A hotel group is tendering for robots to carry meals, towels and parcels from the lobby to guest rooms, because its night shifts are short of staff. It wants a self-driving delivery robot with two locked compartments, and a charging dock. Two orders travel together, and neither guest may reach the other's.

The robot shares corridors and lifts with guests, children and luggage. It must notice feet, low furniture and stairs. It works indoors on stone and carpet, and a spilled drink must stay in its compartment. A stop button must halt wheels and doors, and nothing may restart by itself. The dock stands against a wall without fixings and takes the hotels' own cords (IEC 60320 C13, 100 to 240 V).

The maker assembles commercial appliances with hand tools and small presses, and has no welding shop.

| Need | Target |
|---|---|
| Volume | 2,000 robots with docks a year |
| Payload | 15 kg, 7.5 kg in each compartment |
| Largest items, width x depth x height | 220 x 300 x 200 mm and 220 x 300 x 140 mm |
| Openings above floor | 350 to 1,000 mm |
| Height | 1,100 mm at most |
| Turning on the spot | within a 600 mm circle |
| Docked, out from the wall | 750 mm at most |
| Empty robot | 65 kg at most |
| Speed | 1 m/s or more |
| Laden stop from full speed, dry floor | within 600 mm |
| Ramp, laden | climb 10 degrees; hold there without power |
| Sills, laden, from rest | 10 mm, forward and backward |
| Work between charges | 8 h at 55 W mean draw |
| Recharge | 4 h |
| Door force at its leading edge | 15 N at most |
| Gap beside a moving door, where a finger could be drawn in | 4 mm at most |

# The design

The turning circle shapes the base. A square that turns within 600 mm has sides of only 424 mm, which squeezes the wheels together. A round base uses the whole circle, so I take a 500 mm drum with two driven wheels on its centre line, 380 mm apart. It turns on the spot, and in a lift it can face the door before it leaves.

The robot must notice people and low furniture. A laser scanner on top would look over a small child or a table. I put it in a gap between drum and cabin, 322 to 350 mm above the floor, where it sees legs and furniture over 270 degrees. The cabin then stands on three 16 mm steel posts, and a moulded neck closes the gap behind the scanner. Two range sensors look out through the same gap at the floor 920 mm ahead of the front casters, to find stairs. A depth camera under the brow of the cap looks down in front for lower things such as feet, and a contact edge round the front of the base feels what it misses.

**Keeping the driven tyres on the floor**

I count on 55 kg empty and 70 kg laden. On 10 degrees that pulls with 70 x 9.81 x sin 10° = 119 N, or 4.2 N m at each 140 mm wheel. Hub motors of 5 N m rated and 9 N m peak cover it without a gearbox; they bring their own bearings and a fixed 15 mm axle. At 164 rpm they give 1.2 m/s. Each has a spring-applied 5 N m brake, which closes when power goes.

Casters fixed to a rigid base would fail at the first sill. With the front casters on 10 mm, the middle of the base rises about 5 mm and the tyres hang. So each driven wheel shares a rocker with a front caster. The rocker's pivot lies 120 mm ahead of the axle and 40 mm behind the caster's swivel. A coil-over damper presses its tail down, 168 mm from the pivot: 70 N there adds 70 x 168 / 120 = 98 N to the tyre. The rocker swings 6 degrees each way, which is 12.5 mm at the wheel.

The rocker's beam is 40 x 40 mm aluminium, sawn and milled. The wheel stands 60 mm outboard of it, so 300 N, twice the wheel's laden share, twists the beam with 18 N m. Over the axle seat 26.5 mm of height is left, and 18,000 / (0.23 x 40 x 26.5²) makes 2.8 MPa. Size here follows the axle, the bushes and the damper's clevis, not strength.

Weight on the tyres is weight taken off the rear casters. I estimate that the tyres carry 54% of the weight empty and 44% laden. More would grip better, but the body would tip forward sooner.

**Two doors on one hinge line**

One tall door would show each guest the other's order, so each bay has its own leaf, drive and latch. A motor in line with the hinge does not fit: it is 88 mm long, and only 28 mm lies between the cabin floor and the scanner gap. I stand each motor beside the bay, between liner and side shell, and join it to the door's shaft by two equal 18 mm cranks and a link.

The door seal takes about 1.5 N m. A 264:1 gearmotor gives 0.0135 x 264 x 0.6 = 2.1 N m, and a hand can turn it back. At its 3 N m peak the free edge, 291 mm from the hinge, pushes with 10 N. Someone will lean on an open door. A push of 100 N at its edge makes 29 N m, so a 42 mm finger on the shaft's lever meets a steel screw head with 690 N, and link and motor are spared.

The hinge edge must not take a finger. An aluminium extrusion carries a heel that is round about the shaft, with a radius of 19.2 mm. The jamb lies 22 mm from the axis, which leaves 2.8 mm; further round, the leaf's own edge keeps 3.5 mm at most. Outside, a leaf that followed the cabin's skin would open up to about 8 mm to the surround in mid-swing. So its face is round about the shaft there too, with a radius of 18.5 mm. The surround's edge lies at most 21.5 mm from the axis, which leaves 3 mm, and the leaf bulges 4 to 6 mm beside the hinge.

**Frame, covers and what 2,000 a year allows**

Base plate, electronics tray and deck are laser-cut mild steel, 5, 3 and 4 mm thick. Their weight sits low, where it helps. The cabin has aluminium plates and four hollow extruded uprights. Plates and posts are screwed together, as the maker cannot weld.

The robot's covers are injection-moulded PC-ABS, mostly 3 mm thick. At this volume moulds are justified, and they bring screw bosses, ribs and lapped seams with the part. I considered thermoforming the bay liners. The upper one is 336 mm deep behind an opening 227 mm high, so its corners would stretch thin; both are moulded in ABS. Foam seals their floors against the front surround, so spills stay inside on the level. Cranks and door levers are sintered, since their D and square bores come out of the press.

**Power, cables and the dock**

The battery is a flat 25.6 V, 20 Ah pack, set low. It holds 512 Wh, or 9.3 h at 55 W. The stop button's contacts hold two relays and the brakes, so wheels, doors and latches lose power while the computers stay on. It also reaches the wheel driver's torque-off input, in case a relay welds.

Wheel and brake leads hang in free loops for the rockers' swing. The trunk climbs through grommets in 30 mm holes, then along a rear upright. Charge pads and docking receiver sit on the rear drum half, and one plug on a 250 mm loop connects them.

The dock's two sprung bronze contacts press with about 7 N each, and rubber buffers limit their travel. It stands on rubber pads, which I expect to grip with 29 N. Its 6 A charger is fed through a C14 inlet in the side of the shell.

**Assembly and service**

The base plate takes skirt, casters, rockers, battery, tray and deck in turn, with hand tools and a small press for bushes and standoffs. The cabin is built aside and bolted on by three M8 screws. Side shells, cap, liners and rear shell follow, and the drum halves close the base. In service, four screws and one plug free the rear drum half with the robot on its wheels. The fuses are then in reach, and the battery slides out once its rear clamp is off.

**Against the brief**

- Volume: no piece needs welding; whether the maker can assemble 8 robots a working day is to be worked out.
- Payload: met, 7.5 kg in each bay. The upper one's 3 mm shelf spans 285 mm and sees 75 x 285 / 4 / 444 = 12 MPa; it yields at 160.
- Items: met. The open door leaves 252 mm of the 272 mm mouth. Clear heights are 232 and 160 mm, depth 334 mm.
- Openings: met, 402 to 890 mm.
- Height: met, 980 mm.
- Turning circle: met, 539 mm over the charge block.
- Docked depth: met, 675 mm.
- Mass: 55 kg is an estimate; to be weighed.
- Speed: met, 1.2 m/s.
- Stop: to be tested. Brakes or driver give 143 N, so 70 kg needs 0.35 m, and 0.52 m with 0.14 s of delay. On a slippery floor, at a friction of 0.3, I expect 0.74 m. That misses 600 mm but stays within the stair sensors' view. Full braking may also tilt the empty body: 36 N at the buttons, or 36 x 0.858 = 31 N m about the rockers' pivots, starts that, and so does 143 N with the centre of mass above about 290 mm. The lean is to be worked out.
- Ramp: torque met, 5 N m against 4.2 before rolling drag, with 9 N m at peak for carpet. The tyres need a friction of about 0.46 to hold and 0.52 to start at a sharp ramp foot; to be tested. Downhill only 143 - 119 = 24 N is left for stopping, or 2.1 m from 1.2 m/s. At a friction of 0.5 the tyres pass on just 119 x 0.5 / 0.46 = 129 N, which leaves 10 N, or 5 m, and below 0.46 the robot slides on at any speed. So its map holds it to 0.2 m/s down a ramp. At a friction of 0.5 a stop by the wheel driver then takes 70 x 0.2² / (2 x 10) = 0.14 m, and 0.17 m with the delay. After the stop button it may run free until the brakes close: 0.14 s of that adds 0.24 m/s, and the stop takes 0.72 m; to be tested. Ramps that grip less are barred to it.
- Sills: forward to be tested. Lifting the front casters takes 154 N, or 5.4 N m a wheel, and a friction of about 0.46; tyres that start against a square edge need about 0.6. Backward is missed: from rest I expect 5 mm, and 10 mm needs a run-up. The robot should turn and leave lifts forward. Is that enough for the hotels? If not, the same grip takes rear caster wheels twice as large, about 150 mm. Two of those can't swivel between the drive wheels and the rim of a 500 mm drum, so a larger base has to be laid out round them; whether it still turns within 600 mm is to be checked.
- Work time: met by capacity while the pack is new, 8.8 h down to 5% charge. With a tenth lost it falls below 8 h, so the age for a new pack is to be set; the 55 W is to be measured.
- Recharge: 20 Ah / 6 A = 3.3 h plus the final taper and the robot's own draw. Computer, screen, scanner and camera take 30 W, or 1.1 A, and 20 / 4.9 = 4.1 h is a miss. They must sleep on the dock, or the charger must grow; to be tested.
- Door force: met, 10 N.
- Finger gap: met as drawn, 3.5 mm at most between hinge edge and jamb, and 3 mm outside; whether mouldings and bushes keep within the 0.5 mm left is to be worked out.
- Cord and free-standing dock: met; the pads' grip is to be tested.
- Spills: missed nose down. On 10 degrees the lower bay's 5.5 mm sill holds back only 5.5 x 31 x 278 / 2 = 24,000 mm³, or 24 ml, so both sills must rise.
- Stop button, no restart by itself, locks, unpowered hold, and notice of feet, furniture and stairs: provided for, to be tested.

Three weak spots remain. A push at the rear buttons starts to tilt the body at about 36 N empty, and beyond about 50 N it leans more than 5 degrees. Anyone who leans there could bring it down, so anti-tip feet must go under the front rim. They have to clear sills and ramps. Even at floor level, 240 mm ahead of the axle and with the weight about over it, they would hold no more than 55 x 9.81 x 240 / 934 = 139 N at the buttons, so a yellow label below the buttons also warns not to lean on the back. The feet's height and the push they do hold are to be worked out and tested. A square 15 mm sill is crossed only with the robot already rolling. With a wholly flat battery the brakes stay shut and the robot cannot be pushed, so it shuts down at 5% to keep a reserve for releasing them.

The model that follows has neither the feet, the higher sills nor larger rear casters. Before we release it, the feet and sills must be in, and feet, door leaf and slow descent tested; the rear casters wait for your answer.

design.py (build123d, millimetres) builds the pieces and their assembly, and ends with product, the parts list, where each made piece names the folder of its shop programs. Its other words: bodies: what moves as one, the first standing still; joins: how the copies of a body hold; joints: a tree, each at 0 in the pose drawn; stops: copies that meet at the end of a range; loops: pins that close a linkage; rolls: how it runs on the floor; springs: their two ends; order: each copy with the way it comes from, and how far; show: about six seconds of the product at work; along: threaded on before the wire is fixed; carries: the load of its use; yearly: how many are made in a year; spec: the ratings, loads, sizes and flows of such a product; drives: what moves each axis; tools: tool points with their payload; harnesses: wires and cables with their ends, holds and runs, cut to length. Part 1 of 4:

FILE: design.py
"""Two-bay hotel delivery robot, backed onto its charging dock. The doors face -x."""
import functools
import math

from build123d import *


X, Y, Z = Vector(1, 0, 0), Vector(0, 1, 0), Vector(0, 0, 1)
BOTH = (-1, 1)  # along y: the robot's left, then its right; along x: front, then rear

# ---- Mouldings
WALL, THIN_WALL, LENS_WALL = 3, 2.5, 2
DRAFT, SEAM = 0.7, 0.3
BOSS_D, PILOT_D = 8.2, 3.5  # for 4.2 tapping screws
LAP, LAP_T, LAP_PLAY = 4, 1.5, 0.2  # tongues behind the seams
CLEAR = {3: 3.4, 4: 4.5, 5: 5.5, 6: 6.6, 8: 9}
CORE = {3: 2.5, 4: 3.3, 5: 4.2, 6: 5, 8: 6.8, 10: 8.5}
PITCH = {3: 0.5, 4: 0.7, 5: 0.8, 6: 1, 8: 1.25, 10: 1.5}

# ---- Base covers
DRUM_R, DRUM_Z0, DRUM_Z1 = 250, 50, 275
LIP_OUT, LIP_H = 3, 12
DRUM_RIB_ZS, RIB_H, RIB_ROOT, RIB_TIP, RIB_END = (72, 186, 256), 8, 2, 1.1, 42
DRUM_BOSS_ZS, DRUM_BORE, DRUM_WELL_ZS = (165, 236), 14, (90, 220)  # where the front and the rear half are screwed to the pillars
SKIRT_R, SKIRT_IN_R, SKIRT_Z1 = DRUM_R - WALL - SEAM, 225, DRUM_Z0 + LAP
SHOULDER_R, GAP_Z0, GAP_Z1 = 245, 322, 350
NECK_R, NECK_NOSE_X, NECK_NOSE_Y, NECK_BLEND = 236, -160, 30, 12
PAN_R, PAN_Z1 = 241, 356
SKIRT_SCREWS = [(s * x, t * y) for s in BOTH for t in BOTH for x, y in ((230, 22), (120, 197))]
SHOULDER_SCREWS = [(x, s * y) for x, y in ((20, 180), (185, 60)) for s in BOTH]
VENT_Z, VENT_PITCH, VENTS = 222, 10, 14
BLOCK_X, BLOCK_W, BLOCK_H, CHARGE_Z = 256, 170, 76, 130
PAD_L, PAD_W, PAD_T, PAD_PITCH, PAD_SCREW_Y, PAD_TERMINAL_Y = 100, 12, 5, 40, 36, 9
PAD_ZS = [CHARGE_Z + s * PAD_PITCH / 2 for s in BOTH]
BLOCK_SCREWS, BLOCK_BOSS_X = [(s * 72, CHARGE_Z) for s in BOTH], 232  # y, z
BUMPER_H, BUMPER_T, BUMPER_ARC = 17, 16.5, 160  # 10 proud of the drum's lip: it switches after 3 and gives 7 more
BUMPER_PLUG, BUMPER_HOLE = (0, 43.5), 9  # y, z

# ---- Cabin skin
FRONT_X, REAR_X, HALF_W, CORNER_R, END_BOW, SIDE_BOW = -197, 223, 186, 55, 5, 7
FOOT_R, FOOT_Z, FOOT_FLARE = 235, 368, 0.5
FOOT_ANGLES = (0, 33, 42, 51, 90)
SHELL_Z0 = PAN_Z1 + SEAM
STRIP_Z, STRIP_H, CHANNEL_Y = 672, 20, 168
JAMB_X, REAR_SEAM_X = -154, 169
FRONT_SEAM_X = JAMB_X + WALL
CAP_EDGE = [(FRONT_SEAM_X, 908), (20, 942), (230, 955)]  # x, z
CAP_Z0 = CAP_EDGE[0][1]
TOP_Z, TOP_SLOPE = 965, 6
TOP = Pos(0, 0, TOP_Z) * Rot(0, -TOP_SLOPE, 0)
GLASS_L, GLASS_W, GLASS_T, GLASS_SEAT, TAPE_T, GLASS_LAP = 170, 220, 2, 1, 0.5, 10
OVAL_A, OVAL_B, OVAL_RIM, OVAL_X = 35, 20, 5, -198
POD_W, POD_Z0 = 112, 882  # camera window under the cap's brow
POD_SCREWS = [(s * 47, 892) for s in BOTH]  # y, z
BAR_SCREW_Y = 112
EAR_X, EAR_Z, EAR_R, EAR_TOP, EAR_SLANT, EAR_Y = -5, 845, 78, 926, 16, 206
EAR_LENS_X, EAR_LENS_Z, EAR_LENS_L, EAR_LENS_W = -7, 896, 100, 18
SLOT_R, SLOT_W, SLOT_MID, SLOT_ARC = 51, 16, 203, 64
EAR_SCREWS = [(13, 792), (13, 868)]  # x, z
SPEAKER_X, SPEAKER_Z, SPEAKER_D, SPEAKER_Y = -45, 827, 40, 181
EAR_LAND_Y = HALF_W + 0.5
BUTTON_Z, BUTTON_PITCH, BUTTON_X, BUTTON_D = 934, 45, 220, 16
LABEL_W, LABEL_ZS, LABEL_T = 130, (835, 895), 0.2  # warns not to lean on the back
LONG_LIGHT, SHORT_LIGHT, LIGHT_W, PCB_T = 290, 70, 12, 1.6
SIDE_LIGHT_X, FRONT_LIGHT_Y = 6, 68
PLUG_WINDOW = (14, 9)

# ---- Doors and bays
DOOR_W, DOOR_GAP = 310, 1.5
DOORS = {"lower": (392, 660), "upper": (684, 900)}
HINGE_X, HINGE_Y, DOOR_SWING = -176, 136, 100
LEAF_R = 18.5  # the leaf's face beside the hinge, about the shaft: 3 at most to the surround's edge
INNER_X, INNER_T, INNER_W = -159.8, 3, 290  # the door's inner plate
MOUTH_W, MOUTH_INSET = 272, 10
DOOR_BOSS_YS, DOOR_BOSS_INSET, HEEL_X = (-126, 104), 60, -168
GRIP_X, GRIP_Y, GRIP_W, GRIP_H = -180, -120, 44, 8  # finger notch in the upper door's top edge
ARM_INSET, ARM_END_GAP, ARM_BORE, ARM_WEB, ARM_FLANGE, ARM_FLANGE_T, ARM_SHOULDER = 30, 3.5, 10.4, 5, 26, 6, 6  # the hinge profile
ARM_SCREW_Y, ARM_SCREWS = HINGE_Y - 16, 4
SHAFT_D, SHAFT_SQUARE, ARM_PIN_D, ARM_EYE, STUB_D, FLAT = 10, 8, 4, 8, 6, 0.5
LINER_W, LINER_DEPTH, LINER_R = 283, 337, 15
LINERS = {"lower": (394, 656), "upper": (679, 906.5)}
LINER_BOSS_X = FRONT_SEAM_X + LINER_DEPTH + 12
SEAL_T, SEAL_GAP, SEAL_W, SEAL_H = 2, 1.4, 5, 24  # higher than the sills, so that a spill stays in its bay
RAIL, RAIL_XS, RAIL_Y, RAIL_SCREW_XS, RAIL_RAMP = 12, (-140, 195), 85, (-110, 130), 30  # the lower liner slides on these
CRANK_R, CRANK_Z, CRANK_T, CRANK_HUB, CRANK_TIP, CRANK_ANGLE = 18, 2, 8, 8, 5, -12
LEVER_HUB, FINGER_R, FINGER_ANGLE = 8.5, 42, 34  # 100 N on the open door's edge put 690 N on the stop
LINK_L, LINK_T, LINK_ANGLE, LINK_PIN_D = 82, 3, 18, 4
MOTOR_X = HINGE_X + LINK_L * math.cos(math.radians(LINK_ANGLE))
MOTOR_Y = HINGE_Y + LINK_L * math.sin(math.radians(LINK_ANGLE))
MOTOR_D, MOTOR_L, MOTOR_PCD, MOTOR_PILOT = 28, 88, 22, 12
SWITCH_R, SWITCH_L, SWITCH_HOLE = 24, 23, 17
SWITCH_ANGLES = (CRANK_ANGLE, CRANK_ANGLE - DOOR_SWING)
LATCH_X, LATCH_Y, LATCH_PITCH, BOLT_D, BOLT_STROKE = INNER_X - 3.2, -100, 36, 6, 6  # catches 4 deep, clears by 2
CAMERA_TILT, CAMERA_BEND_X, CAMERA_SCREW_Y, BRACKET_SCREW_X, BRACKET_T = 30, -173, 22, -138, 2
# Two range finders look out through the scanner gap at the floor 920 ahead of the front casters, beyond the longest stop
STAIR_X, STAIR_Y, STAIR_TURN, STAIR_TILT, STAIR_WINDOW, STAIR_WINDOW_AT = -167, 45, 12, 22, (28, 24), 47
STAIR_PLACES = [Location((STAIR_X, s * STAIR_Y), -s * STAIR_TURN) for s in BOTH]

# ---- Cabin frame
PLATE_T, FLOOR_Z, ROOF_Z, SHELF_Z, SHELF_T = 4, 378, 910, 676, 3
UPRIGHT_L, UPRIGHT_W, UPRIGHT_VOID, UPRIGHT_PORT = 30, 15, 10, 10
UPRIGHT_XS, UPRIGHT_Y = (FRONT_SEAM_X + UPRIGHT_L / 2, 135), 151.5
UPRIGHTS = [(x, s * UPRIGHT_Y) for x in UPRIGHT_XS for s in BOTH]
UPRIGHT_SCREWS = [(x + s * UPRIGHT_PORT, y) for x, y in UPRIGHTS for s in BOTH]
FACE_SCREW_ZS, SIDE_SCREW_ZS, SHELF_SCREW_Z = (430, 850), (490, 790), 665
NECK_POSTS = [(-120, 0), (105, -130), (105, 130)]  # on a 300 circle
PAN_SCREWS = [(x, s * 50) for x in (-80, 160) for s in BOTH]
RAIL_SCREWS = [(x, s * RAIL_Y) for s in BOTH for x in RAIL_SCREW_XS]
FEEDS, FEED_D = [(70, s * 155) for s in BOTH], 30  # cable ways through floor and roof

# ---- Chassis
BASE_R, BASE_Z, BASE_T = 238, 34, 5
BASE_TOP = BASE_Z + BASE_T
WHEEL_D, WHEEL_W, TRACK, AXLE_D, AXLE_FLAT = 140, 45, 380, 15, 6.5
AXLE_Z = WHEEL_D / 2
BRAKE_D, BRAKE_L = 70, 14
# Each drive wheel shares a rocker with a front caster, and a coil-over damper bears on the rocker's tail. Figures are empty / with 15 kg:
#   The tyres carry 54 / 44% of the weight, and hold a 10 degree ramp from a friction of 0.37 / 0.46.
#   A stop from 1.2 m/s takes 455 / 520 with its delay at a friction of 0.5, and 635 / 740 at 0.3. The driver and the brakes give 143 N at most.
#   The springs still press with the front casters on a 15 mm sill, which takes a friction of 0.44 / 0.59 on the floor and 5.1 / 7.5 N m a wheel.
#   A push at the buttons starts to tilt the body at 36 / 58 N; the springs then let go, so it stands 50 / 64 N within 5 degrees, and the dampers let it down.
CASTER_SIZES = {"front": (75, 18, 104), "rear": (75, 18, 83)}  # wheel, trail, height
FRONT_CASTER_X, FRONT_CASTER_Y, CASTER_X, CASTER_Y = -160, 79, 142, 114
CASTERS = {"front": [(FRONT_CASTER_X, s * FRONT_CASTER_Y) for s in BOTH], "rear": [(CASTER_X, s * CASTER_Y) for s in BOTH]}
CASTER_PLATE, CASTER_PLATE_T, CASTER_PITCH, CASTER_ROOM, CASTER_SWAY = 57, 6, 45, 60.5, 5
HAT_W, HAT_L, HAT_T, HAT_LEG, HAT_FOOT, HAT_WING = 80, 286, 5, 104, 118, 58
HAT_SCREWS = [(s * 51, t * 36) for s in BOTH for t in BOTH]
CASTER_SCREWS = [(s * CASTER_PITCH / 2, t * CASTER_PITCH / 2) for s in BOTH for t in BOTH]
PIVOT_X, PIVOT_Y, PIVOT_Z, ROCK = -120, 165, 76, 6
PIVOT_D, PIVOT_L, PIVOT_THREAD = 12, 40, 10  # ISO 7379 shoulder screw
CARRIER_XS, CARRIER_Y, CARRIER_W, CARRIER_H, CARRIER_Z, CARRIER_R = (-100, 57), 130, 40, 40, 64, 3
EYE_XS, EYE_W, EYE_OUT = (PIVOT_X - 14, -76), 25, PIVOT_Y - CARRIER_Y  # the pivot's eye stands outboard of the front caster's swing
TAIL_X, TAIL_H, CLEVIS_W, CLEVIS_BACK = 28, 20, 18.6, 7
CARRIER_TOP, CASTER_ARM_T, CASTER_ARM_END = CARRIER_Z + CARRIER_H, 8, -40
CARRIER_SCREWS = [(x, t * 12) for x in (CARRIER_XS[0] + 10, CASTER_ARM_END - 10) for t in BOTH]
CLAMP_X, CLAMP_T = 14, 8
BUSH_D, BUSH_L, BUSH_FLANGE_D, BUSH_FLANGE_T = 16, 10, 20, 2
FORK_L, FORK_BASE, FORK_WALLS, FORK_GAP = 30, 12, (15, 10), EYE_W + 2 * BUSH_FLANGE_T + 0.4  # the inner wall is tapped, the outer one reamed
FORK_SCREWS = [(s * 8, t * 8.5) for s in BOTH for t in BOTH]
SHOCK_X, SHOCK_Z, SHOCK_PIN_D, SHOCK_PIN_L, SHOCK_PIN_THREAD, SHOCK_STUD = 48, CARRIER_Z + TAIL_H / 2, 6, 30, (5, 9.5), (6, 11)  # the pin is an ISO 7379 shoulder screw
SHOCKS = [(SHOCK_X, s * CARRIER_Y) for s in BOTH]
BUFFER_D, BUFFER_H = 15, 8
TRAY_Z, TRAY_T, TRAY_W, TRAY_XS = 171, 3, 332, (-180, 202)
TRAY_TOP = TRAY_Z + TRAY_T
TRAY_POSTS = [(x, s * y) for x, y in ((-148, 154), (72, 154), (28, 98)) for s in BOTH]  # each damper bears between two of them
PILLAR_D, FRONT_PILLAR, REAR_PILLAR = 16, (-92, 198), (100, 178)
PILLARS = [(-190, 0)] + [(x, s * y) for x, y in (FRONT_PILLAR, REAR_PILLAR) for s in BOTH]  # none at the back, where the battery slides out
DECK_Z, DECK_R = 266, 236
DECK_TOP = DECK_Z + PLATE_T
BATTERY, BATTERY_X, CRADLE_Z = (250, 166, 76), 26, CASTER_SIZES["rear"][2] + HAT_T  # a flat pack, in a tray on the caster bracket and two posts
SHEET_T, KEEPER_T, FOAM_T = 1.5, 2.5, 3
KEEPER_X, KEEPER_W, KEEPER_LIP, KEEPER_SCREW_X, KEEPER_SCREW_Y = BATTERY[0] / 2 + 0.5, 90, 22, 141, 20
BATTERY_SCREWS = [(s * KEEPER_SCREW_X, t * KEEPER_SCREW_Y) for s in BOTH for t in BOTH]
BATTERY_Z = CRADLE_Z + SHEET_T
BATTERY_TOP = BATTERY_Z + BATTERY[2]

# ---- Electrics
LIDAR_X, LIDAR_D, LIDAR_Z = -195, 58, 280
LIDAR_SCREWS = [(s * 25, t * 25) for s in BOTH for t in BOTH]
COMPUTER = (110, 110, 40)  # hangs under the middle of the deck
COMPUTER_SCREWS = [(s * 62, t * 40) for s in BOTH for t in BOTH]
FAN_X = 150
FAN_SCREWS = [(s * 25, t * 25) for s in BOTH for t in BOTH]  # standard 60 mm fan
DRIVER_X, DRIVER = -125, (80, 150, 31)
DRIVER_SCREWS = [(s * 46, t * 30) for s in BOTH for t in BOTH]
DROP_SENSORS, DROP_PITCH = [(s * 214, 0) for s in BOTH], 30  # for creeping forward and backing up
BOARDS = {"power": (125, 100, 130), "controller": (0, 70, 80), "cabin": (127, 76, 200)}  # middle x, size in x and y
BOARD_EDGE, STANDOFF_D, STANDOFF_L = 5, 4.2, 10
TRAY_TIES = [(-88, s * 118, 0) for s in BOTH] + [(0, 62, 0), (85, -105, 90), (190, -10, 90)]  # x, y, way of the bundle
BRAKE_TIES, TAIL_TIES, STAIR_TIE = [(48, s * 102, 90) for s in BOTH], [(90, 92, 0), (180, 92, 0)], (12, -74, 0)
ROOF_TIES = [(-20, -112, 0), (-90, -90, 0), (0, 132, 0), (-20, -75, 0)]
DECK_FEEDS = [FEEDS[0], (-125, 42)]  # trunk, lidar lead
FLOOR_TIES = [(-20, -128, 0), (0, 132, 0), (-105, -28, 0), (10, -105, 0)]

# ---- Dock
DOCK_X0, DOCK_STEP_X, DOCK_SEAM_X, DOCK_X1 = 272, 288, 325, 405
DOCK_W, DOCK_Z0, DOCK_STEP_Z, DOCK_Z1, DOCK_TOP_R = 330, 7, 195, 385, 45
BEACONS = [(s * 115, 172) for s in BOTH]  # y, z
DOCK_SCREWS = [(s * 135, z) for z in (40, 170, 335) for s in BOTH]  # y, z
DOCK_BOSS_X = 305
INLET_X, INLET_Z, INLET = 340, 85, (28, 48)  # IEC 60320 C14 inlet with switch and fuse
CHARGER_Z, CHARGER, CHARGER_X = 255, (170, 90, 48), 390
CHARGER_SCREWS = [(s * 93, t * 30) for s in BOTH for t in BOTH]
FOOT_PAD_T, FOOT_T, FOOT_SCREWS = 3, 3, [(s * 70, 60) for s in BOTH]
FOOT_PADS = [(x, s * 100) for x in (293, 387) for s in BOTH]  # they grip with 29 N against the contacts' 14
EARTH, EARTH_STUD_D, WASHER_T = (-35, 90), 7.1, 0.5  # y, z
CONTACT_T, CONTACT_SCREW_Y, CONTACT_X = 0.5, 100, 286


# ======== Shapes that several pieces use
def rod(at, way, d, length, draft=0.0):
    """A round bar from a point along a direction; with draft it grows on its way."""
    plane = Plane(origin=at, z_dir=way)
    if draft:
        return Solid.make_cone(d / 2, d / 2 + length * math.tan(math.radians(draft)), length, plane)
    return Solid.make_cylinder(d / 2, length, plane)


def pilot(tip, way, depth):
    """The cored hole of a screw boss."""
    return rod(tip, way, PILOT_D, depth, -0.5)


def slab(x=(-500, 500), y=(-500, 500), z=(0, 1100)):
    return Solid.make_box(abs(x[1] - x[0]), abs(y[1] - y[0]), abs(z[1] - z[0]), Plane(origin=(min(x), min(y), min(z))))


def facing(at, way):
    """A sketch plane that looks along x or y, with its own x level."""
    return Plane(origin=at, x_dir=Z.cross(way), z_dir=way)


def tapered(plane, w, h, r, length, draft=DRAFT):
    """A block with rounded corners that grows by its draft along the plane's normal."""
    with BuildPart() as block:
        for along, more in ((0, 0), (length, length * math.tan(math.radians(draft)))):
            with BuildSketch(plane.offset(along)):
                if r:
                    RectangleRounded(w + 2 * more, h + 2 * more, r + more)
                else:
                    Rectangle(w + 2 * more, h + 2 * more)
        loft(ruled=True)
    return block.part


def turned(*profile):
    """A body of revolution about z from (radius, z) points."""
    with BuildPart() as body:
        with BuildSketch(Plane.XZ):
            Polygon(*profile, align=None)
        revolve(axis=Axis.Z)
    return body.part


def tapped(at, way, d, depth):
    """A blind tapped hole: the thread, and the core hole four pitches deeper."""
    return rod(at, way, d, depth) + rod(at, way, CORE[d], depth + 4 * PITCH[d])


def bent(path, t, r):
    """The section of a sheet of thickness t that follows a middle line, bent with inner radius r."""
    points = [Vector(p) for p in path]
    ways = [(b - a).normalized() for a, b in zip(points, points[1:])]
    corners = []
    for side in BOTH:
        row = []
        for p, a, b in zip(points, ways[:1] + ways, ways + ways[-1:]):
            turn = a.cross(b).Z * side
            row.append((p + Z.cross(a + b) * (side * t / 2 / (1 + a.dot(b))), 0 if abs(turn) < 1e-6 else r + t * (turn < 0)))
        corners += row[::-side]
    with BuildSketch() as section:
        Polygon(*[p for p, _ in corners], align=None)
        for p, radius in corners:
            if radius:
                fillet(section.vertices().sort_by_distance(p)[0], radius)
    return section.sketch


def tie_slots(ties):
    """Pairs of slots; the bridge between them takes a cable tie."""
    with BuildSketch() as slots:
        for x, y, angle in ties:
            with Locations(Location((x, y), angle)):
                with GridLocations(1, 10, 1, 2):
                    SlotOverall(9, 4)
    return slots.sketch


def board_holes(name, placed=True):
    x, length, width = BOARDS[name]
    rows = (-1, 0, 1) if name == "cabin" else BOTH
    return [(x * placed + s * (length / 2 - BOARD_EDGE), t * (width / 2 - BOARD_EDGE)) for s in BOTH for t in rows]


def polar(r, angle, x=0.0, y=0.0):
    return x + r * math.cos(math.radians(angle)), y + r * math.sin(math.radians(angle))


# ======== The cabin's skin
def all_round(quarter):
    half = quarter + [(-x, y) for x, y in quarter[-2:0:-1]]
    return half + [(-x, -y) for x, y in half]


def square_plan(inset, front=0, rear=0):
    """Ends and middles of the eight tangent arcs round the cabin."""
    x0, x1, half, r = FRONT_X + inset + front, REAR_X - inset - rear, HALF_W - inset, max(CORNER_R - inset, 30)
    cx, cy = (x1 - x0) / 2 - r - END_BOW, half - r - SIDE_BOW
    first, last = 2 * math.degrees(math.atan(END_BOW / cy)), 90 - 2 * math.degrees(math.atan(SIDE_BOW / cx))
    quarter = [((x1 - x0) / 2, 0), *(polar(r, a, cx, cy) for a in (first, (first + last) / 2, last)), (0, half)]
    return [(x + (x0 + x1) / 2, y) for x, y in all_round(quarter)]


def round_plan(r):
    return all_round([polar(r, a) for a in FOOT_ANGLES])


def ring(plan, z, slope=0):
    p = [Vector(x, y, z + x * math.tan(math.radians(slope))) for x, y in plan]
    return Wire([Edge.make_three_point_arc(p[k - 1], p[k], p[k + 1]) for k in range(0, 16, 2)])


@functools.cache
def skin(inset):
    """Flared round foot, flowing into a rounded square at the light strip, straight above it."""
    top, foot = square_plan(inset), round_plan(FOOT_R - inset)
    waist = [((3 * x + u) / 4, (3 * y + v) / 4) for (x, y), (u, v) in zip(square_plan(inset, rear=-5), foot)]
    with BuildPart() as body:
        add(Solid.make_loft([ring(round_plan(FOOT_R - inset + 50 * FOOT_FLARE), FOOT_Z - 50), ring(foot, FOOT_Z)]))
        add(Solid.make_loft([ring(foot, FOOT_Z), ring(waist, (FOOT_Z + STRIP_Z) / 2), ring(top, STRIP_Z)]))
        extrude(Face(ring(top, STRIP_Z)), amount=350, dir=Z)
    return body.part


@functools.cache
def under_cap(gap=0.0):
    """All that lies between the shells' foot and the cap's rising edge."""
    edge = [(x, z + gap) for x, z in CAP_EDGE]
    with BuildPart() as room:
        with BuildSketch(Plane.XZ):
            with BuildLine():
                ThreePointArc(*edge)
                Polyline(edge[2], (300, edge[2][1]), (300, SHELL_Z0), (-300, SHELL_Z0), (-300, edge[0][1]), edge[0])
            make_face()
        extrude(amount=300, both=True)
    return room.part


def door_outline(which, width, inset, r=4):
    """A door seen from the front (y, z), notched round the oval and the camera window."""
    z0, z1 = DOORS[which]
    with BuildSketch() as outline:
        with Locations((0, (z0 + z1) / 2)):
            RectangleRounded(width, z1 - z0 - 2 * inset, r)
        with Locations((0, STRIP_Z + (28 if which == "lower" else -28))):
            Circle(28 + OVAL_B + OVAL_RIM + 3 + inset, mode=Mode.SUBTRACT)
        with Locations((0, POD_Z0 + 28)):
            RectangleRounded(POD_W + 5 + 2 * inset, 60 + 2 * inset, 8 + inset, mode=Mode.SUBTRACT)
    return outline.sketch


def door_recess(grow):
    z0, z1 = DOORS["lower"][0], DOORS["upper"][1]
    more = 2 * (DOOR_GAP + grow)
    with BuildPart() as recess:
        add(tapered(facing((JAMB_X + grow, 0, (z0 + z1) / 2), -X), DOOR_W + more, z1 - z0 + more, 5 + grow, 130))
        add(tapered(facing((JAMB_X + grow, 0, STRIP_Z), -X), 500, STRIP_H + 2 * (SEAM + grow), 0, 130))
    return recess.part


SURROUND_GATE = (FRONT_SEAM_X, 30, STRIP_Z - 4)


def pod_notch():
    return tapered(facing((JAMB_X, 0, CAP_Z0), -X), POD_W + 2, 30, 0, 70)


def surround_moulding():
    with BuildPart() as p:
        add(skin(0) & slab(x=(-300, FRONT_SEAM_X), z=(SHELL_Z0, CAP_Z0)))
        add(door_recess(0), mode=Mode.SUBTRACT)
        add(skin(WALL) - door_recess(WALL + 0.01), mode=Mode.SUBTRACT)
        add(pod_notch(), mode=Mode.SUBTRACT)
        with BuildSketch(Plane.YZ.offset(JAMB_X)):  # openings in the jamb wall
            for which in DOORS:
                add(door_outline(which, MOUTH_W, MOUTH_INSET, 14))
            with Locations([(s * UPRIGHT_Y, z) for s in BOTH for z in FACE_SCREW_ZS] + [(s * BAR_SCREW_Y, STRIP_Z) for s in BOTH] + POD_SCREWS):
                Circle(CLEAR[4] / 2)
            with Locations([(s * FRONT_LIGHT_Y, STRIP_Z) for s in BOTH] + [(0, STRIP_Z - 5)]):
                RectangleRounded(*PLUG_WINDOW, 2)
            with Locations((HINGE_Y, STRIP_Z)):
                RectangleRounded(22, 15, 0.5)
            with Locations([(HINGE_Y, z) for which in DOORS for z in arm_heights(which)]):
                Circle(3)
        extrude(amount=WALL + 1, mode=Mode.SUBTRACT)
        for z0, z1 in LINERS.values():  # lips that locate the liners
            for s in BOTH:
                add(tapered(facing((FRONT_SEAM_X, s * (MOUTH_W / 2 + 1.5), (z0 + z1) / 2), X), 2, 120, 0, 5, -3))
        add(rod(SURROUND_GATE, X, 4.4, 3, -1))  # the sprue is cut from this stub
    return p.part


SILL_HOLES = [(HINGE_X, HINGE_Y, SHAFT_D + 2), (LATCH_X, LATCH_Y, BOLT_D + 2)]  # through sill and lintel


def make_front_surround():
    with BuildPart() as p:
        add(surround_moulding())
        for x, y, d in SILL_HOLES:
            for z in (DOORS["lower"][0] - 7, DOORS["upper"][1]):
                add(rod((x, y, z), Z, d, 7), mode=Mode.SUBTRACT)
    return p.part


def side_channel(side, grow):
    return tapered(facing((0, side * (CHANNEL_Y - grow), STRIP_Z), Y * side), 500, STRIP_H + 2 * (0.1 + grow), 0, 40)


def ear_lens_plane(side, y):
    return Plane(origin=(EAR_LENS_X, side * y, EAR_LENS_Z), x_dir=X.rotate(Axis.Y, -EAR_SLANT), z_dir=Y * side)


TAB_X, TAB_T, TONGUE_ZS = UPRIGHT_XS[1] + UPRIGHT_L / 2, 3, (390, 445, 900)  # front tongue's foot, rear tongue's foot, top of both


def shell_tongue(edge, way, z0):
    """Reaches from a side shell's edge behind its neighbour, above and below the light strip."""
    inner = skin(WALL + LAP_PLAY + LAP_T)
    with BuildPart() as tongue:
        add((skin(WALL / 2) & slab((edge - way * LAP, edge), (0, 300), (z0, TONGUE_ZS[2]))) - inner)
        add((skin(WALL + LAP_PLAY) & slab((edge, edge + way * LAP), (0, 300), (z0, TONGUE_ZS[2]))) - inner)
        add(side_channel(1, 2 * WALL), mode=Mode.SUBTRACT)
    return tongue.part


def shell_tab(z):
    """A slotted tab that lies on the back of a rear upright, where a straight driver reaches it."""
    tip = facing((TAB_X + TAB_T / 2, UPRIGHT_Y - 5, z), Y)
    with BuildPart() as tab:
        add(tapered(tip, TAB_T - 0.9, 16, 0, 45, 0.55))
        add([Pos(0, 0, s * 3.5) * tapered(tip, TAB_T, 1.5, 0, 45, 0) for s in BOTH])
        add(tapered(tip, 8, 5, 0, 8.5, -1), mode=Mode.SUBTRACT)
        add(skin(WALL / 2), mode=Mode.INTERSECT)
    return tab.part


@functools.cache
def make_right_shell():
    with BuildPart() as p:
        add(skin(0) - skin(WALL))
        add(side_channel(1, WALL) & skin(WALL / 2))
        add(side_channel(1, 0), mode=Mode.SUBTRACT)
        add(under_cap() & slab(x=(FRONT_SEAM_X + SEAM, REAR_SEAM_X), y=(0, 300)), mode=Mode.INTERSECT)
        add([shell_tongue(FRONT_SEAM_X + SEAM, -1, TONGUE_ZS[0]), shell_tongue(REAR_SEAM_X, 1, TONGUE_ZS[1])])
        add([shell_tab(z) for z in SIDE_SCREW_ZS])
        for z in SIDE_SCREW_ZS:  # hollow posts that bear on the front upright
            tip = (UPRIGHT_XS[0], UPRIGHT_Y + UPRIGHT_W / 2, z)
            add(rod(tip, Y, BOSS_D, 50, DRAFT) & skin(WALL / 2))
            add(pilot(tip, Y, 50) & skin(WALL - 0.5), mode=Mode.SUBTRACT)
        add(tapered(ear_lens_plane(1, EAR_LAND_Y - 2.5), SHORT_LIGHT + 4, LIGHT_W + 4, 2, 2.5, -3))  # land for the ear's light
        add(tapered(ear_lens_plane(1, EAR_LAND_Y - 6), *PLUG_WINDOW, 2, 8, 0), mode=Mode.SUBTRACT)
        add(rod((SPEAKER_X, SPEAKER_Y, SPEAKER_Z), Y, SPEAKER_D + 2, 2, 3))  # speaker seat
        add(rod((SPEAKER_X, SPEAKER_Y, SPEAKER_Z), Y, SPEAKER_D - 6, 10), mode=Mode.SUBTRACT)
        for x, z in EAR_SCREWS:
            add(rod((x, HALF_W - 5, z), Y, CLEAR[4], 10), mode=Mode.SUBTRACT)
        add(tapered(facing((SIDE_LIGHT_X, CHANNEL_Y, STRIP_Z), -Y), *PLUG_WINDOW, 2, WALL, 0), mode=Mode.SUBTRACT)
    return p.part


def make_left_shell():
    with BuildPart() as p:
        mirror(make_right_shell(), about=Plane.XZ)
    return p.part


REAR_SCREWS = [(UPRIGHT_XS[1] + UPRIGHT_L / 2, s * UPRIGHT_Y, z) for s in BOTH for z in FACE_SCREW_ZS]
LINER_SCREWS = [(LINER_BOSS_X, 0, (z0 + z1) / 2) for z0, z1 in LINERS.values()]


def rear_pockets(grow):
    wells = [rod((x + THIN_WALL - grow, y, z), X, 11 + 2 * grow, 90, DRAFT) for x, y, z in REAR_SCREWS + LINER_SCREWS]
    return wells + [tapered(facing((BUTTON_X - grow, 0, BUTTON_Z), X), 124 + 2 * grow, 31 + 2 * grow, 12 + grow, 12, 3)]


def make_rear_shell():
    with BuildPart() as p:
        add(skin(0) - skin(WALL))
        add(under_cap() & slab(x=(REAR_SEAM_X + SEAM, 290)), mode=Mode.INTERSECT)
        add([pocket & skin(WALL / 2) for pocket in rear_pockets(THIN_WALL)])
        add(rear_pockets(0), mode=Mode.SUBTRACT)
        add([rod(at, X, CLEAR[4], 5) for at in REAR_SCREWS + LINER_SCREWS], mode=Mode.SUBTRACT)
        add([rod((BUTTON_X, k * BUTTON_PITCH, BUTTON_Z), -X, BUTTON_D + 0.2, 5) for k in (-1, 0, 1)], mode=Mode.SUBTRACT)
    return p.part


@functools.cache
def cap_body(inset):
    def level(drop, side, front, rear):
        return ring(square_plan(side, front, rear), TOP_Z - drop, TOP_SLOPE)

    crease = level(16 + 0.5 * inset, 0.5 + inset, 0, 0)
    with BuildPart() as brow:
        for z, x, w in ((CAP_Z0 - 14, FRONT_X - 10, POD_W + 24), (CAP_Z0 + 31 - inset, FRONT_X + 1, POD_W)):
            with BuildSketch(Plane.XY.offset(z)):
                with Locations((x + 25, 0)):
                    RectangleRounded(50 - 2 * inset, w - 2 * inset, 14 - inset)
        loft(ruled=True)
        fillet(brow.faces().sort_by(Axis.Z)[-1].edges(), 7 - inset)
    with BuildPart() as body:
        add(Solid.make_loft([level(62, inset - 0.4, 0, 0), crease]))
        add(Solid.make_loft([crease, level(5 + 0.9 * inset, 16 + 0.4 * inset, -5, 28), level(inset, 40, -5, 70)]))
        add(brow.part)
    return body.part


CAP_STUDS, CAP_SCREWS = [(-115, s * 60) for s in BOTH], [(180, s * 120) for s in BOTH]
CAP_BORE, CAP_SLIDE, STUD_D, STUD_HEAD = 22, 9, 6, 9  # the studs slide into keyholes in the roof


def make_top_cap():
    with BuildPart() as p:
        add(cap_body(0) - cap_body(WALL))
        add(under_cap(SEAM), mode=Mode.SUBTRACT)
        with BuildSketch(Plane(TOP)):
            RectangleRounded(GLASS_L + 2, GLASS_W + 2, 13)
        extrude(amount=GLASS_SEAT, both=True, mode=Mode.SUBTRACT)
        with BuildSketch(Plane(TOP)):
            RectangleRounded(GLASS_L - 2 * GLASS_LAP, GLASS_W - 2 * GLASS_LAP, 4)
        extrude(amount=-2 * WALL, mode=Mode.SUBTRACT)
        add([rod((x, y, ROOF_Z + PLATE_T), Z, BOSS_D, 80, 0.5) & cap_body(WALL / 2) for x, y in CAP_STUDS + CAP_SCREWS])
        add([pilot((x, y, ROOF_Z + PLATE_T), Z, 60) & cap_body(WALL - 0.5) for x, y in CAP_STUDS], mode=Mode.SUBTRACT)
        for x, y in CAP_SCREWS:
            add(rod((x, y, ROOF_Z + PLATE_T), Z, 5, CAP_BORE, -0.5), mode=Mode.SUBTRACT)
            add(pilot((x, y, ROOF_Z + PLATE_T + CAP_BORE), Z, 60) & cap_body(WALL - 0.5), mode=Mode.SUBTRACT)
    return p.part


def make_screen_tape():
    with BuildPart() as p:
        with BuildSketch():
            RectangleRounded(GLASS_L, GLASS_W, 12)
            RectangleRounded(GLASS_L - 2 * GLASS_LAP, GLASS_W - 2 * GLASS_LAP, 4, mode=Mode.SUBTRACT)
        extrude(amount=TAPE_T)
    return p.part


def arm_heights(which):
    z0, z1 = DOORS[which]
    return z0 + ARM_INSET, z1 - ARM_INSET


def arm_screws(which):
    z0, z1 = arm_heights(which)
    return [(ARM_SCREW_Y, z0 + k * (z1 - z0) / (ARM_SCREWS - 1)) for k in range(ARM_SCREWS)]


def door_bosses(which):
    z0, z1 = DOORS[which]
    return [(y, z) for y in DOOR_BOSS_YS for z in (z0 + DOOR_BOSS_INSET, z1 - DOOR_BOSS_INSET)]


def door_body(which, inset):
    """All that lies within a door's rim, which narrows toward the face by its draft."""
    with BuildPart() as body:
        for depth in (0, 100):
            less = inset + depth * math.tan(math.radians(DRAFT))
            with BuildSketch(Plane.YZ.offset(INNER_X - depth)):
                add(door_outline(which, DOOR_W - 2 * less, less, 5 - less))
        loft(ruled=True)
        if which == "upper":
            add(tapered(facing((GRIP_X + inset, GRIP_Y, DOORS[which][1]), -X), GRIP_W + 2 * inset, 2 * (GRIP_H + inset), 3 + inset, 30, 2), mode=Mode.SUBTRACT)
    return body.part


def rear_notch(x, y, r, z0, z1):
    """Room for an upright shaft or bolt, open toward the jamb."""
    with BuildPart() as notch:
        with BuildSketch(Plane.XY.offset(z0)):
            with Locations((x, y)):
                Circle(r)
                Polygon((0, -r), (40, -r - 2), (40, r + 2), (0, r), align=None)
        extrude(amount=z1 - z0)
    return notch.part


def door_reliefs(which):
    """Where the rim gives way to the shaft, the jamb and the latch bolt"""
    z0, z1 = DOORS[which]
    edge = z0 if which == "lower" else z1
    return [rear_notch(HINGE_X, HINGE_Y, SHAFT_D / 2 + 0.7, z0 - 20, z1 + 20), slab((HEEL_X, 0), (HINGE_Y, 200)), rear_notch(LATCH_X, LATCH_Y, BOLT_D / 2 + 2, edge - 20, edge + 20)]


@functools.cache
def door_skin(inset):
    """The cabin's skin, but round about the shaft beside the hinge, so that the gap to the surround takes no finger."""
    with BuildPart() as body:
        add(skin(inset))
        add(rod((HINGE_X, HINGE_Y, FLOOR_Z), Z, 2 * (LEAF_R - inset), ROOF_Z - FLOOR_Z))
    return body.part


def door(which):
    with BuildPart() as p:
        add(door_body(which, 0) & door_skin(0))
        add(door_body(which, THIN_WALL) & door_skin(WALL), mode=Mode.SUBTRACT)
        add(door_reliefs(which), mode=Mode.SUBTRACT)
        for y, z in door_bosses(which):
            add(rod((INNER_X, y, z), -X, BOSS_D, 90, 0.5) & skin(WALL / 2))
            add(pilot((INNER_X, y, z), -X, 70) & skin(WALL - 0.5), mode=Mode.SUBTRACT)
    return p.part


def make_lower_door():
    return door("lower")


def make_upper_door():
    return door("upper")


def strip_prism(inset):
    return Solid.extrude(Face(ring(square_plan(inset), STRIP_Z - 50)), Z * 100)


def light_bar_body(inset):
    back = facing((JAMB_X + inset, 0, STRIP_Z), -X)
    with BuildPart() as body:
        for x, less in ((JAMB_X + inset, inset - 0.7), (OVAL_X + inset, inset)):
            with BuildSketch(facing((x, 0, STRIP_Z), -X)):
                Ellipse(OVAL_A + OVAL_RIM - less, OVAL_B + OVAL_RIM - less)
        loft(ruled=True)
        add(tapered(back, 400, STRIP_H - 2 * inset, 0, 60, -0.6) & strip_prism(inset))
    return body.part


def shaft_notch():
    return rear_notch(HINGE_X, HINGE_Y, SHAFT_D / 2 + 1, STRIP_Z - STRIP_H, STRIP_Z + STRIP_H)


def make_light_bar():
    with BuildPart() as p:
        add(light_bar_body(0) - light_bar_body(LENS_WALL))
        with BuildSketch(facing((OVAL_X, 0, STRIP_Z), X)):
            Ellipse(OVAL_A - 4, OVAL_B - 4)
        extrude(amount=LENS_WALL + 1, mode=Mode.SUBTRACT)
        add(shaft_notch(), mode=Mode.SUBTRACT)
        for s in BOTH:
            add(rod((JAMB_X, s * BAR_SCREW_Y, STRIP_Z), -X, BOSS_D - 1, 60, 0.5) & strip_prism(LENS_WALL / 2))
            add(pilot((JAMB_X, s * BAR_SCREW_Y, STRIP_Z), -X, 50) & strip_prism(LENS_WALL - 0.3), mode=Mode.SUBTRACT)
    return p.part


def make_oval_window():
    with BuildPart() as p:
        for z, less in ((0, 0), (1.2, 0), (2, 1)):
            with BuildSketch(Plane.XY.offset(z)):
                Ellipse(OVAL_A - less, OVAL_B - less)
        loft(ruled=True)
        with BuildSketch():  # spigot
            Ellipse(OVAL_A - 4.2, OVAL_B - 4.2)
            Ellipse(OVAL_A - 5.5, OVAL_B - 5.5, mode=Mode.SUBTRACT)
        extrude(amount=-LENS_WALL)
    return p.part


def diffuser_body(inset):
    return tapered(facing((0, CHANNEL_Y - inset, STRIP_Z), Y), 370, STRIP_H - 2 * inset, 0, 30, -DRAFT) & strip_prism(inset)


def make_side_diffuser():
    with BuildPart() as p:
        add(diffuser_body(0) - diffuser_body(LENS_WALL))
        add(slab(x=(FRONT_SEAM_X + SEAM, REAR_SEAM_X)), mode=Mode.INTERSECT)
    return p.part


def pod_body(inset):
    with BuildPart() as body:
        add(tapered(facing((JAMB_X + inset, 0, POD_Z0 + 40), -X), POD_W - 2 * inset, 80 - 2 * inset, 7 - inset, 75, -DRAFT))
        split(bisect_by=Plane(origin=(FRONT_X - 3, 0, CAP_Z0), z_dir=X.rotate(Axis.Y, -15)).offset(inset))
    return body.part


POD_TOP = Plane(origin=(FRONT_X - 3, 0, CAP_Z0), z_dir=Z.rotate(Axis.Y, 1))


def make_camera_window():
    with BuildPart() as p:
        add(pod_body(0) - pod_body(LENS_WALL))
        split(bisect_by=POD_TOP, keep=Keep.BOTTOM)
        for y, z in POD_SCREWS:
            add(rod((JAMB_X, y, z), -X, BOSS_D - 1, 60, 0.5) & pod_body(LENS_WALL / 2))
            add(pilot((JAMB_X, y, z), -X, 38), mode=Mode.SUBTRACT)
    return p.part


def ear_body(inset):
    """A shield, round below and slanted on top, that narrows toward its face."""
    rise = math.tan(math.radians(EAR_SLANT))
    with BuildPart() as body:
        for y, less in ((HALF_W - 14, inset - 4), (EAR_Y - inset, 10 + 0.6 * inset)):
            r, top = EAR_R - less, EAR_TOP - EAR_Z - less
            with BuildSketch(facing((EAR_X, y, EAR_Z), -Y)) as shield:
                with BuildLine():
                    ThreePointArc((-r, 0), (0, -r), (r, 0))
                    Polyline((r, 0), (r, top + r * rise), (-r, top - r * rise), (-r, 0))
                make_face()
                fillet(shield.vertices().sort_by(Axis.Y)[-2:], 26 - less)
        loft(ruled=True)
        fillet(body.faces().sort_by(Axis.Y)[-1].edges(), 6 - inset)
    return body.part


def ear_slot(grow):
    with BuildSketch() as slot:
        with BuildLine(mode=Mode.PRIVATE):
            middle = CenterArc((0, 0), SLOT_R, -SLOT_ARC / 2, SLOT_ARC)
        SlotArc(middle.edge(), SLOT_W + 2 * grow)
    return slot.sketch


def ear_slot_plane(side, y):
    return Plane(origin=(EAR_X, side * y, EAR_Z), x_dir=X.rotate(Axis.Y, -SLOT_MID), z_dir=Y * side)


@functools.cache
def make_right_ear():
    with BuildPart() as p:
        add(ear_body(0) - ear_body(THIN_WALL))
        add(skin(-0.1), mode=Mode.SUBTRACT)
        with BuildSketch(ear_lens_plane(1, EAR_Y)):
            SlotOverall(EAR_LENS_L, EAR_LENS_W)
        with BuildSketch(ear_slot_plane(1, EAR_Y)):
            add(ear_slot(0))
        extrude(amount=WALL, both=True, mode=Mode.SUBTRACT)
        for x, z in EAR_SCREWS:
            add(rod((x, HALF_W, z), Y, BOSS_D, EAR_Y - HALF_W - 1, DRAFT))
            add(pilot((x, HALF_W, z), Y, EAR_Y - HALF_W - THIN_WALL), mode=Mode.SUBTRACT)
    return p.part


def make_left_ear():
    with BuildPart() as p:
        mirror(make_right_ear(), about=Plane.XZ)
    return p.part


def make_ear_lens():
    with BuildPart() as p:
        with BuildSketch():  # glue flange
            SlotOverall(EAR_LENS_L + 5, EAR_LENS_W + 5)
        extrude(amount=-1.5)
        with BuildSketch():
            SlotOverall(EAR_LENS_L - 0.4, EAR_LENS_W - 0.4)
        extrude(amount=3)
        with BuildSketch(Plane.XY.offset(1)):
            SlotOverall(EAR_LENS_L - 4, EAR_LENS_W - 4)
        extrude(amount=-3, mode=Mode.SUBTRACT)
    return p.part


def make_ear_grille():
    with BuildPart() as p:
        extrude(ear_slot(2.5), amount=1.2, dir=-Z)  # glue flange
        extrude(ear_slot(-0.2), amount=1.5, dir=Z)
        with BuildSketch():  # sound holes
            for s in BOTH:
                with PolarLocations(SLOT_R + 3.2 * s, 10, -SLOT_ARC / 2, SLOT_ARC, endpoint=True):
                    Circle(2)
        extrude(amount=2, both=True, mode=Mode.SUBTRACT)
    return p.part


def pan_body(inset):
    return turned((0, GAP_Z1 + inset), (PAN_R - 3 - inset / 2, GAP_Z1 + inset), (PAN_R - 0.2 - inset, GAP_Z1 + 3 + inset / 2), (PAN_R - inset, PAN_Z1), (0, PAN_Z1))


def make_cabin_pan():
    with BuildPart() as p:
        add(pan_body(0) - pan_body(WALL))
        for x, y in PAN_SCREWS:
            add(rod((x, y, FLOOR_Z), -Z, BOSS_D, FLOOR_Z - GAP_Z1 - 1, DRAFT))
            add(pilot((x, y, FLOOR_Z), -Z, FLOOR_Z - GAP_Z1 - WALL), mode=Mode.SUBTRACT)
        add([rod((x, y, GAP_Z1), Z, PILLAR_D + 2, WALL) for x, y in NECK_POSTS], mode=Mode.SUBTRACT)
        add(rod((*FEEDS[0], GAP_Z1), Z, FEED_D + 6, WALL), mode=Mode.SUBTRACT)
        with BuildSketch(Plane.XY.offset(GAP_Z1)):
            with Locations([place * Pos(-STAIR_WINDOW_AT, 0) for place in STAIR_PLACES]):
                RectangleRounded(*STAIR_WINDOW, 3)
        extrude(amount=WALL, mode=Mode.SUBTRACT)
    return p.part


def liner_body(which, inset):
    """A bin on its side. Its floor is level, so the ceiling takes both drafts."""
    z0, z1 = LINERS[which]
    with BuildPart() as body:
        for depth in (SEAL_GAP, LINER_DEPTH - inset):
            less = depth * math.tan(math.radians(DRAFT))
            with BuildSketch(facing((FRONT_SEAM_X + depth, 0, (z0 + z1) / 2 - less), X)):
                RectangleRounded(LINER_W - 2 * (inset + less), z1 - z0 - 2 * (inset + less), LINER_R - inset)
        loft(ruled=True)
        fillet(body.faces().sort_by(Axis.X)[-1].edges(), 10 - inset)
    return body.part


GATE_TAB = 14


def liner(which):
    tip = (LINER_BOSS_X, 0, sum(LINERS[which]) / 2)
    with BuildPart() as p:
        add(liner_body(which, 0) - liner_body(which, THIN_WALL))
        add(rod(tip, -X, BOSS_D, 13, 2))
        add(pilot(tip, -X, 12), mode=Mode.SUBTRACT)
        add(tapered(facing(Vector(tip) - Z * GATE_TAB, -X), 9, 2.4, 0, 13, 1.5))  # the sprue is cut from this tab
    return p.part


def make_lower_liner():
    return liner("lower")


def make_upper_liner():
    return liner("upper")


# ======== The base's skin
def drum_body(inset, past=0):
    z0, z1, r = DRUM_Z0 - past, DRUM_Z1 + past, DRUM_R - inset
    return turned((0, z0), (r, z0), (r, DRUM_Z0 + 0.5 + inset), (r + LIP_OUT, DRUM_Z0 + 1.5 + inset), (r + LIP_OUT, DRUM_Z0 + 6.5), (r, DRUM_Z0 + LIP_H), (r, z1), (0, z1))


DRUM_IN_R = DRUM_R - WALL


def drum_half(end):
    with BuildPart() as p:
        add(drum_body(0) - drum_body(WALL, 1))
        for z in DRUM_RIB_ZS:
            add(turned((DRUM_IN_R - RIB_H, z - RIB_TIP / 2), (DRUM_IN_R, z - RIB_ROOT / 2), (DRUM_IN_R, z + RIB_ROOT / 2), (DRUM_IN_R - RIB_H, z + RIB_TIP / 2)) & slab(x=(end * RIB_END, end * 300)))
            add([tapered(facing((0, s * (DRUM_IN_R - 2), z), X * end), 6, 1, 0, RIB_END, 0.52) & drum_body(WALL / 2) for s in BOTH])  # gussets at the seam
        add(rod((0, 0, DRUM_Z1 - LAP), Z, 2 * (DRUM_IN_R + LAP_T + LAP_PLAY), LAP), mode=Mode.SUBTRACT)  # rebate for the shoulder's tongue
        add(slab(x=(end * SEAM / 2, end * 300)), mode=Mode.INTERSECT)  # the halves meet over the wheels
    return p.part


def drum_tongues(grow):
    """On the front half's upright edges."""
    z0, z1 = DRUM_Z0 + LIP_H + 2, DRUM_Z1 - LAP - 2
    return [tapered(facing((-SEAM / 2, s * (DRUM_IN_R + LAP_T / 2), (z0 + z1) / 2), X), LAP_T + 2 * grow, z1 - z0 + 2 * grow, 0, LAP + SEAM + 2 * grow, -1) for s in BOTH]


def make_front_drum():
    x, y = FRONT_PILLAR[0] - PILLAR_D / 2, FRONT_PILLAR[1]
    with BuildPart() as p:
        add(drum_half(-1))
        add(drum_tongues(0))
        for tip in [Vector(x, s * y, z) for s in BOTH for z in DRUM_BOSS_ZS]:
            add(rod(tip, -X, BOSS_D, 70, 0.5) & drum_body(WALL / 2))
            add(rod(tip, -X, 5, DRUM_BORE, -0.5), mode=Mode.SUBTRACT)
            add(pilot(tip - X * DRUM_BORE, -X, 50) & drum_body(WALL - 0.5), mode=Mode.SUBTRACT)
    return p.part


WELL_X, DRUM_WELLS = REAR_PILLAR[0] + PILLAR_D / 2 + WALL, [(s * REAR_PILLAR[1], z) for s in BOTH for z in DRUM_WELL_ZS]


def drum_pockets(grow):
    wells = [rod((WELL_X - grow, y, z), X, 11 + 2 * grow, 90, DRAFT) for y, z in DRUM_WELLS]
    return wells + [tapered(facing((BLOCK_BOSS_X - grow, 0, CHARGE_Z), X), BLOCK_W + 1 + 2 * grow, BLOCK_H + 1 + 2 * grow, 8.5 + grow, 30, 2)]


def make_rear_drum():
    with BuildPart() as p:
        add(drum_half(1))
        add([pocket & drum_body(WALL / 2) for pocket in drum_pockets(WALL)])
        add(drum_pockets(0) + drum_tongues(LAP_PLAY), mode=Mode.SUBTRACT)
        add([rod((WELL_X, y, z), -X, CLEAR[4], WALL) for y, z in DRUM_WELLS], mode=Mode.SUBTRACT)
        with BuildSketch(Plane.YZ.offset(DRUM_R)):
            with Locations((0, VENT_Z)):
                with GridLocations(VENT_PITCH, 1, VENTS, 1):
                    SlotOverall(46, 4, rotation=90)
            with Locations(BLOCK_SCREWS):
                Circle(CLEAR[4] / 2)
            with Locations((0, CHARGE_Z)):
                RectangleRounded(112, 60, 5)
        extrude(amount=-25, mode=Mode.SUBTRACT)
    return p.part


def block_body(inset):
    return tapered(facing((BLOCK_BOSS_X, 0, CHARGE_Z), X), BLOCK_W - 2 * inset, BLOCK_H - 2 * inset, 8 - inset, BLOCK_X - BLOCK_BOSS_X - inset, -2)


def make_charge_block():
    with BuildPart() as p:
        add(block_body(0) - block_body(WALL))
        for y, z in BLOCK_SCREWS:
            add(rod((BLOCK_BOSS_X, y, z), X, BOSS_D, BLOCK_X - BLOCK_BOSS_X - 1, DRAFT))
            add(pilot((BLOCK_BOSS_X, y, z), X, BLOCK_X - BLOCK_BOSS_X - 2), mode=Mode.SUBTRACT)
        add(rod((BLOCK_X, 0, CHARGE_Z), -X, BUTTON_D + 0.2, WALL), mode=Mode.SUBTRACT)  # for the docking receiver
        add([rod((BLOCK_X, s * PAD_SCREW_Y, z), -X, CLEAR[3], WALL) for s in BOTH for z in PAD_ZS], mode=Mode.SUBTRACT)
        with BuildSketch(Plane.YZ.offset(BLOCK_X)):  # the ring terminals lie on the pads themselves
            with Locations([(PAD_TERMINAL_Y + 8, z) for z in PAD_ZS]):
                RectangleRounded(26, 8, 2)
        extrude(amount=-WALL, mode=Mode.SUBTRACT)
    return p.part


def make_charge_pad():
    with BuildPart() as p:
        Box(PAD_L, PAD_W, PAD_T)
        with Locations([(x, 0) for x in (-PAD_SCREW_Y, PAD_TERMINAL_Y, PAD_SCREW_Y)]):
            Hole(3 / 2)  # M3
    return p.part


SKIRT_Z0, SKIRT_LEAN = BASE_Z - THIN_WALL, 0.4


def skirt_body(inset):
    return turned((0, SKIRT_Z0 + inset), (SKIRT_R - SKIRT_LEAN - inset, SKIRT_Z0 + inset), (SKIRT_R - inset, SKIRT_Z1), (0, SKIRT_Z1))

def caster_rooms(r):
    """Where the casters swivel."""
    with BuildSketch() as rooms:
        with Locations(CASTERS["front"]):
            SlotCenterToCenter(2 * CASTER_SWAY, 2 * r)
        with Locations(CASTERS["rear"]):
            Circle(r)
    return rooms.sketch


def skirt_moulding():
    with BuildPart() as p:
        add(skirt_body(0) - skirt_body(THIN_WALL))
        with BuildSketch(Plane.XY.offset(SKIRT_Z0)):
            Circle(SKIRT_IN_R)
            add(caster_rooms(CASTER_ROOM))
            with Locations(SKIRT_SCREWS):
                Circle(CLEAR[4] / 2)
        extrude(amount=THIN_WALL, mode=Mode.SUBTRACT)
    return p.part


def make_skirt():
    with BuildPart() as p:
        add(skirt_moulding())
        add(rod((-DRUM_R, *BUMPER_PLUG), X, BUMPER_HOLE, 12), mode=Mode.SUBTRACT)
    return p.part


NECK_TOP = GAP_Z1 - 0.5


def neck_plan(z, less, flare=0):
    nose, half = NECK_NOSE_X + less, NECK_NOSE_Y - 0.4 * less + flare
    with BuildSketch(Plane.XY.offset(z)) as plan:
        add(Face(Wire.make_circle(NECK_R - less)).rotate(Axis.Z, 180))
        Polygon((nose, half), (nose, -half), (nose + 420, -half - 420), (nose + 420, half + 420), align=None, mode=Mode.INTERSECT)
        fillet(plan.vertices(), 16 - less)
    return plan.sketch


@functools.cache
def shoulder_body(inset):
    """The drum's shoulder, and on it the neck that leaves the scanner 270 degrees. Its flanks blend into the shoulder at the gap's ends."""
    waist = neck_plan(GAP_Z0 + NECK_BLEND, inset + 0.5)
    with BuildPart() as neck:
        loft([neck_plan(GAP_Z0 - inset - 1, inset, NECK_BLEND), neck_plan(GAP_Z0 + NECK_BLEND / 3 - inset / 2, inset + 0.25, NECK_BLEND / 3), waist])
        loft([waist, neck_plan(NECK_TOP - inset, inset + 1)], ruled=True)
    with BuildPart() as body:
        add(turned((0, DRUM_Z1 + SEAM), (DRUM_R - inset, DRUM_Z1 + SEAM), (SHOULDER_R - inset, GAP_Z0 - inset), (0, GAP_Z0 - inset)))
        fillet(body.faces().sort_by(Axis.Z)[-1].edges(), 8 - inset)
        add(neck.part)
    return body.part


def shoulder_wells(grow, top):
    return [rod((x, y, DECK_TOP + WALL - grow), Z, 13 + 2 * grow, top - DECK_TOP - WALL + grow, DRAFT) for x, y in SHOULDER_SCREWS]


def make_shoulder():
    with BuildPart() as p:
        add(shoulder_body(0) - shoulder_body(WALL))
        edge, tip = DRUM_Z1 + SEAM, DRUM_Z1 + SEAM - LAP
        add(turned((DRUM_IN_R, edge), (DRUM_IN_R + 0.1, tip), (DRUM_IN_R + LAP_T - 0.1, tip), (DRUM_IN_R + LAP_T, edge)))  # tongue behind the drum's top edge
        add(shoulder_wells(WALL, NECK_TOP - 1))
        add(shoulder_wells(0, NECK_TOP + 1), mode=Mode.SUBTRACT)
        with BuildSketch(Plane.XY.offset(GAP_Z0 - WALL)):
            with Locations((LIDAR_X, 0)):
                Circle(LIDAR_D / 2 + 1.5)
            with Locations(NECK_POSTS):
                Circle(PILLAR_D / 2 + 1)
            with Locations(FEEDS[0]):
                Circle(FEED_D / 2 + 3)
            for s in BOTH:  # air inlets deep in the gap
                with Locations([Location((-125 + 9 * k, s * (95 + 9 * k)), -45 * s) for k in range(7)]):
                    SlotOverall(26, 4)
        extrude(amount=40, mode=Mode.SUBTRACT)
        add([rod((x, y, DECK_TOP), Z, CLEAR[4], WALL) for x, y in SHOULDER_SCREWS], mode=Mode.SUBTRACT)
    return p.part


# ======== The dock's skin
def dock_outline(x, inset):
    less = inset + abs(x - DOCK_SEAM_X) * math.tan(math.radians(1))
    with BuildSketch(facing((x, 0, (DOCK_Z0 + DOCK_Z1) / 2), X)) as outline:
        Rectangle(DOCK_W - 2 * less, DOCK_Z1 - DOCK_Z0 - 2 * less)
        fillet(outline.vertices().group_by(Axis.Y)[-1], DOCK_TOP_R - less)
        fillet(outline.vertices().group_by(Axis.Y)[0], 14 - less)
    return outline.sketch


def dock_front_body(inset):
    with BuildPart() as body:
        loft([dock_outline(DOCK_SEAM_X, inset), dock_outline(DOCK_X0 + inset, inset)], ruled=True)
        with BuildSketch(Plane.XZ) as step:  # the upper face stands back
            x, z = DOCK_STEP_X + inset, DOCK_STEP_Z + DOCK_STEP_X - DOCK_X0 - 0.4 * inset
            Polygon((x - 30, z - 30), (x, z), (x, DOCK_Z1 + 5), (x - 30, DOCK_Z1 + 5), align=None)
            fillet(step.vertices().sort_by_distance((x, z, 0))[0], 12 + inset)
        extrude(amount=DOCK_W, both=True, mode=Mode.SUBTRACT)
        fillet(body.faces().sort_by(Axis.X)[0].edges().sort_by(Axis.Z)[-1], 14 - inset)
        rim = [e for e in body.edges() if e.bounding_box().max.X < DOCK_STEP_X + 5 and not (abs(e.center().Y) < 1 and abs(e.center().Z - DOCK_STEP_Z) < 40)]
        fillet(rim, 8 - inset)
    return body.part


def make_dock_front():
    with BuildPart() as p:
        add(dock_front_body(0) - dock_front_body(WALL))
        for at in [(DOCK_BOSS_X, y, z) for y, z in DOCK_SCREWS] + [(CONTACT_X, s * CONTACT_SCREW_Y, z) for s in BOTH for z in PAD_ZS]:
            depth = at[0] - (DOCK_X0 if at[2] < DOCK_STEP_Z else DOCK_STEP_X) - WALL
            add(rod(at, -X, BOSS_D, depth + 1, DRAFT))
            add(pilot(at, -X, depth), mode=Mode.SUBTRACT)
        with BuildSketch(Plane.YZ.offset(DOCK_X0)):
            with Locations([(0, z) for z in PAD_ZS]):
                RectangleRounded(PAD_L + 4, PAD_W + 2, 0.8)
            with Locations(BEACONS):
                Circle(BUTTON_D / 2 + 0.1)
        extrude(amount=WALL, mode=Mode.SUBTRACT)
    return p.part


def dock_back_body(inset):
    with BuildPart() as body:
        loft([dock_outline(DOCK_SEAM_X, inset), dock_outline(DOCK_X1 - inset, inset)], ruled=True)
        fillet(body.faces().sort_by(Axis.X)[-1].edges(), 10 - inset)
    return body.part


def dock_wells(grow, end):
    return [rod((DOCK_BOSS_X + WALL - grow, y, z), X, 13 + 2 * grow, end - DOCK_BOSS_X - WALL + grow, DRAFT) for y, z in DOCK_SCREWS]


def inlet_notch():
    return tapered(facing((INLET_X + INLET[0] / 2, -DOCK_W / 2, INLET_Z), -X), 14, INLET[1], 0, INLET[0] + 2, 0.6)
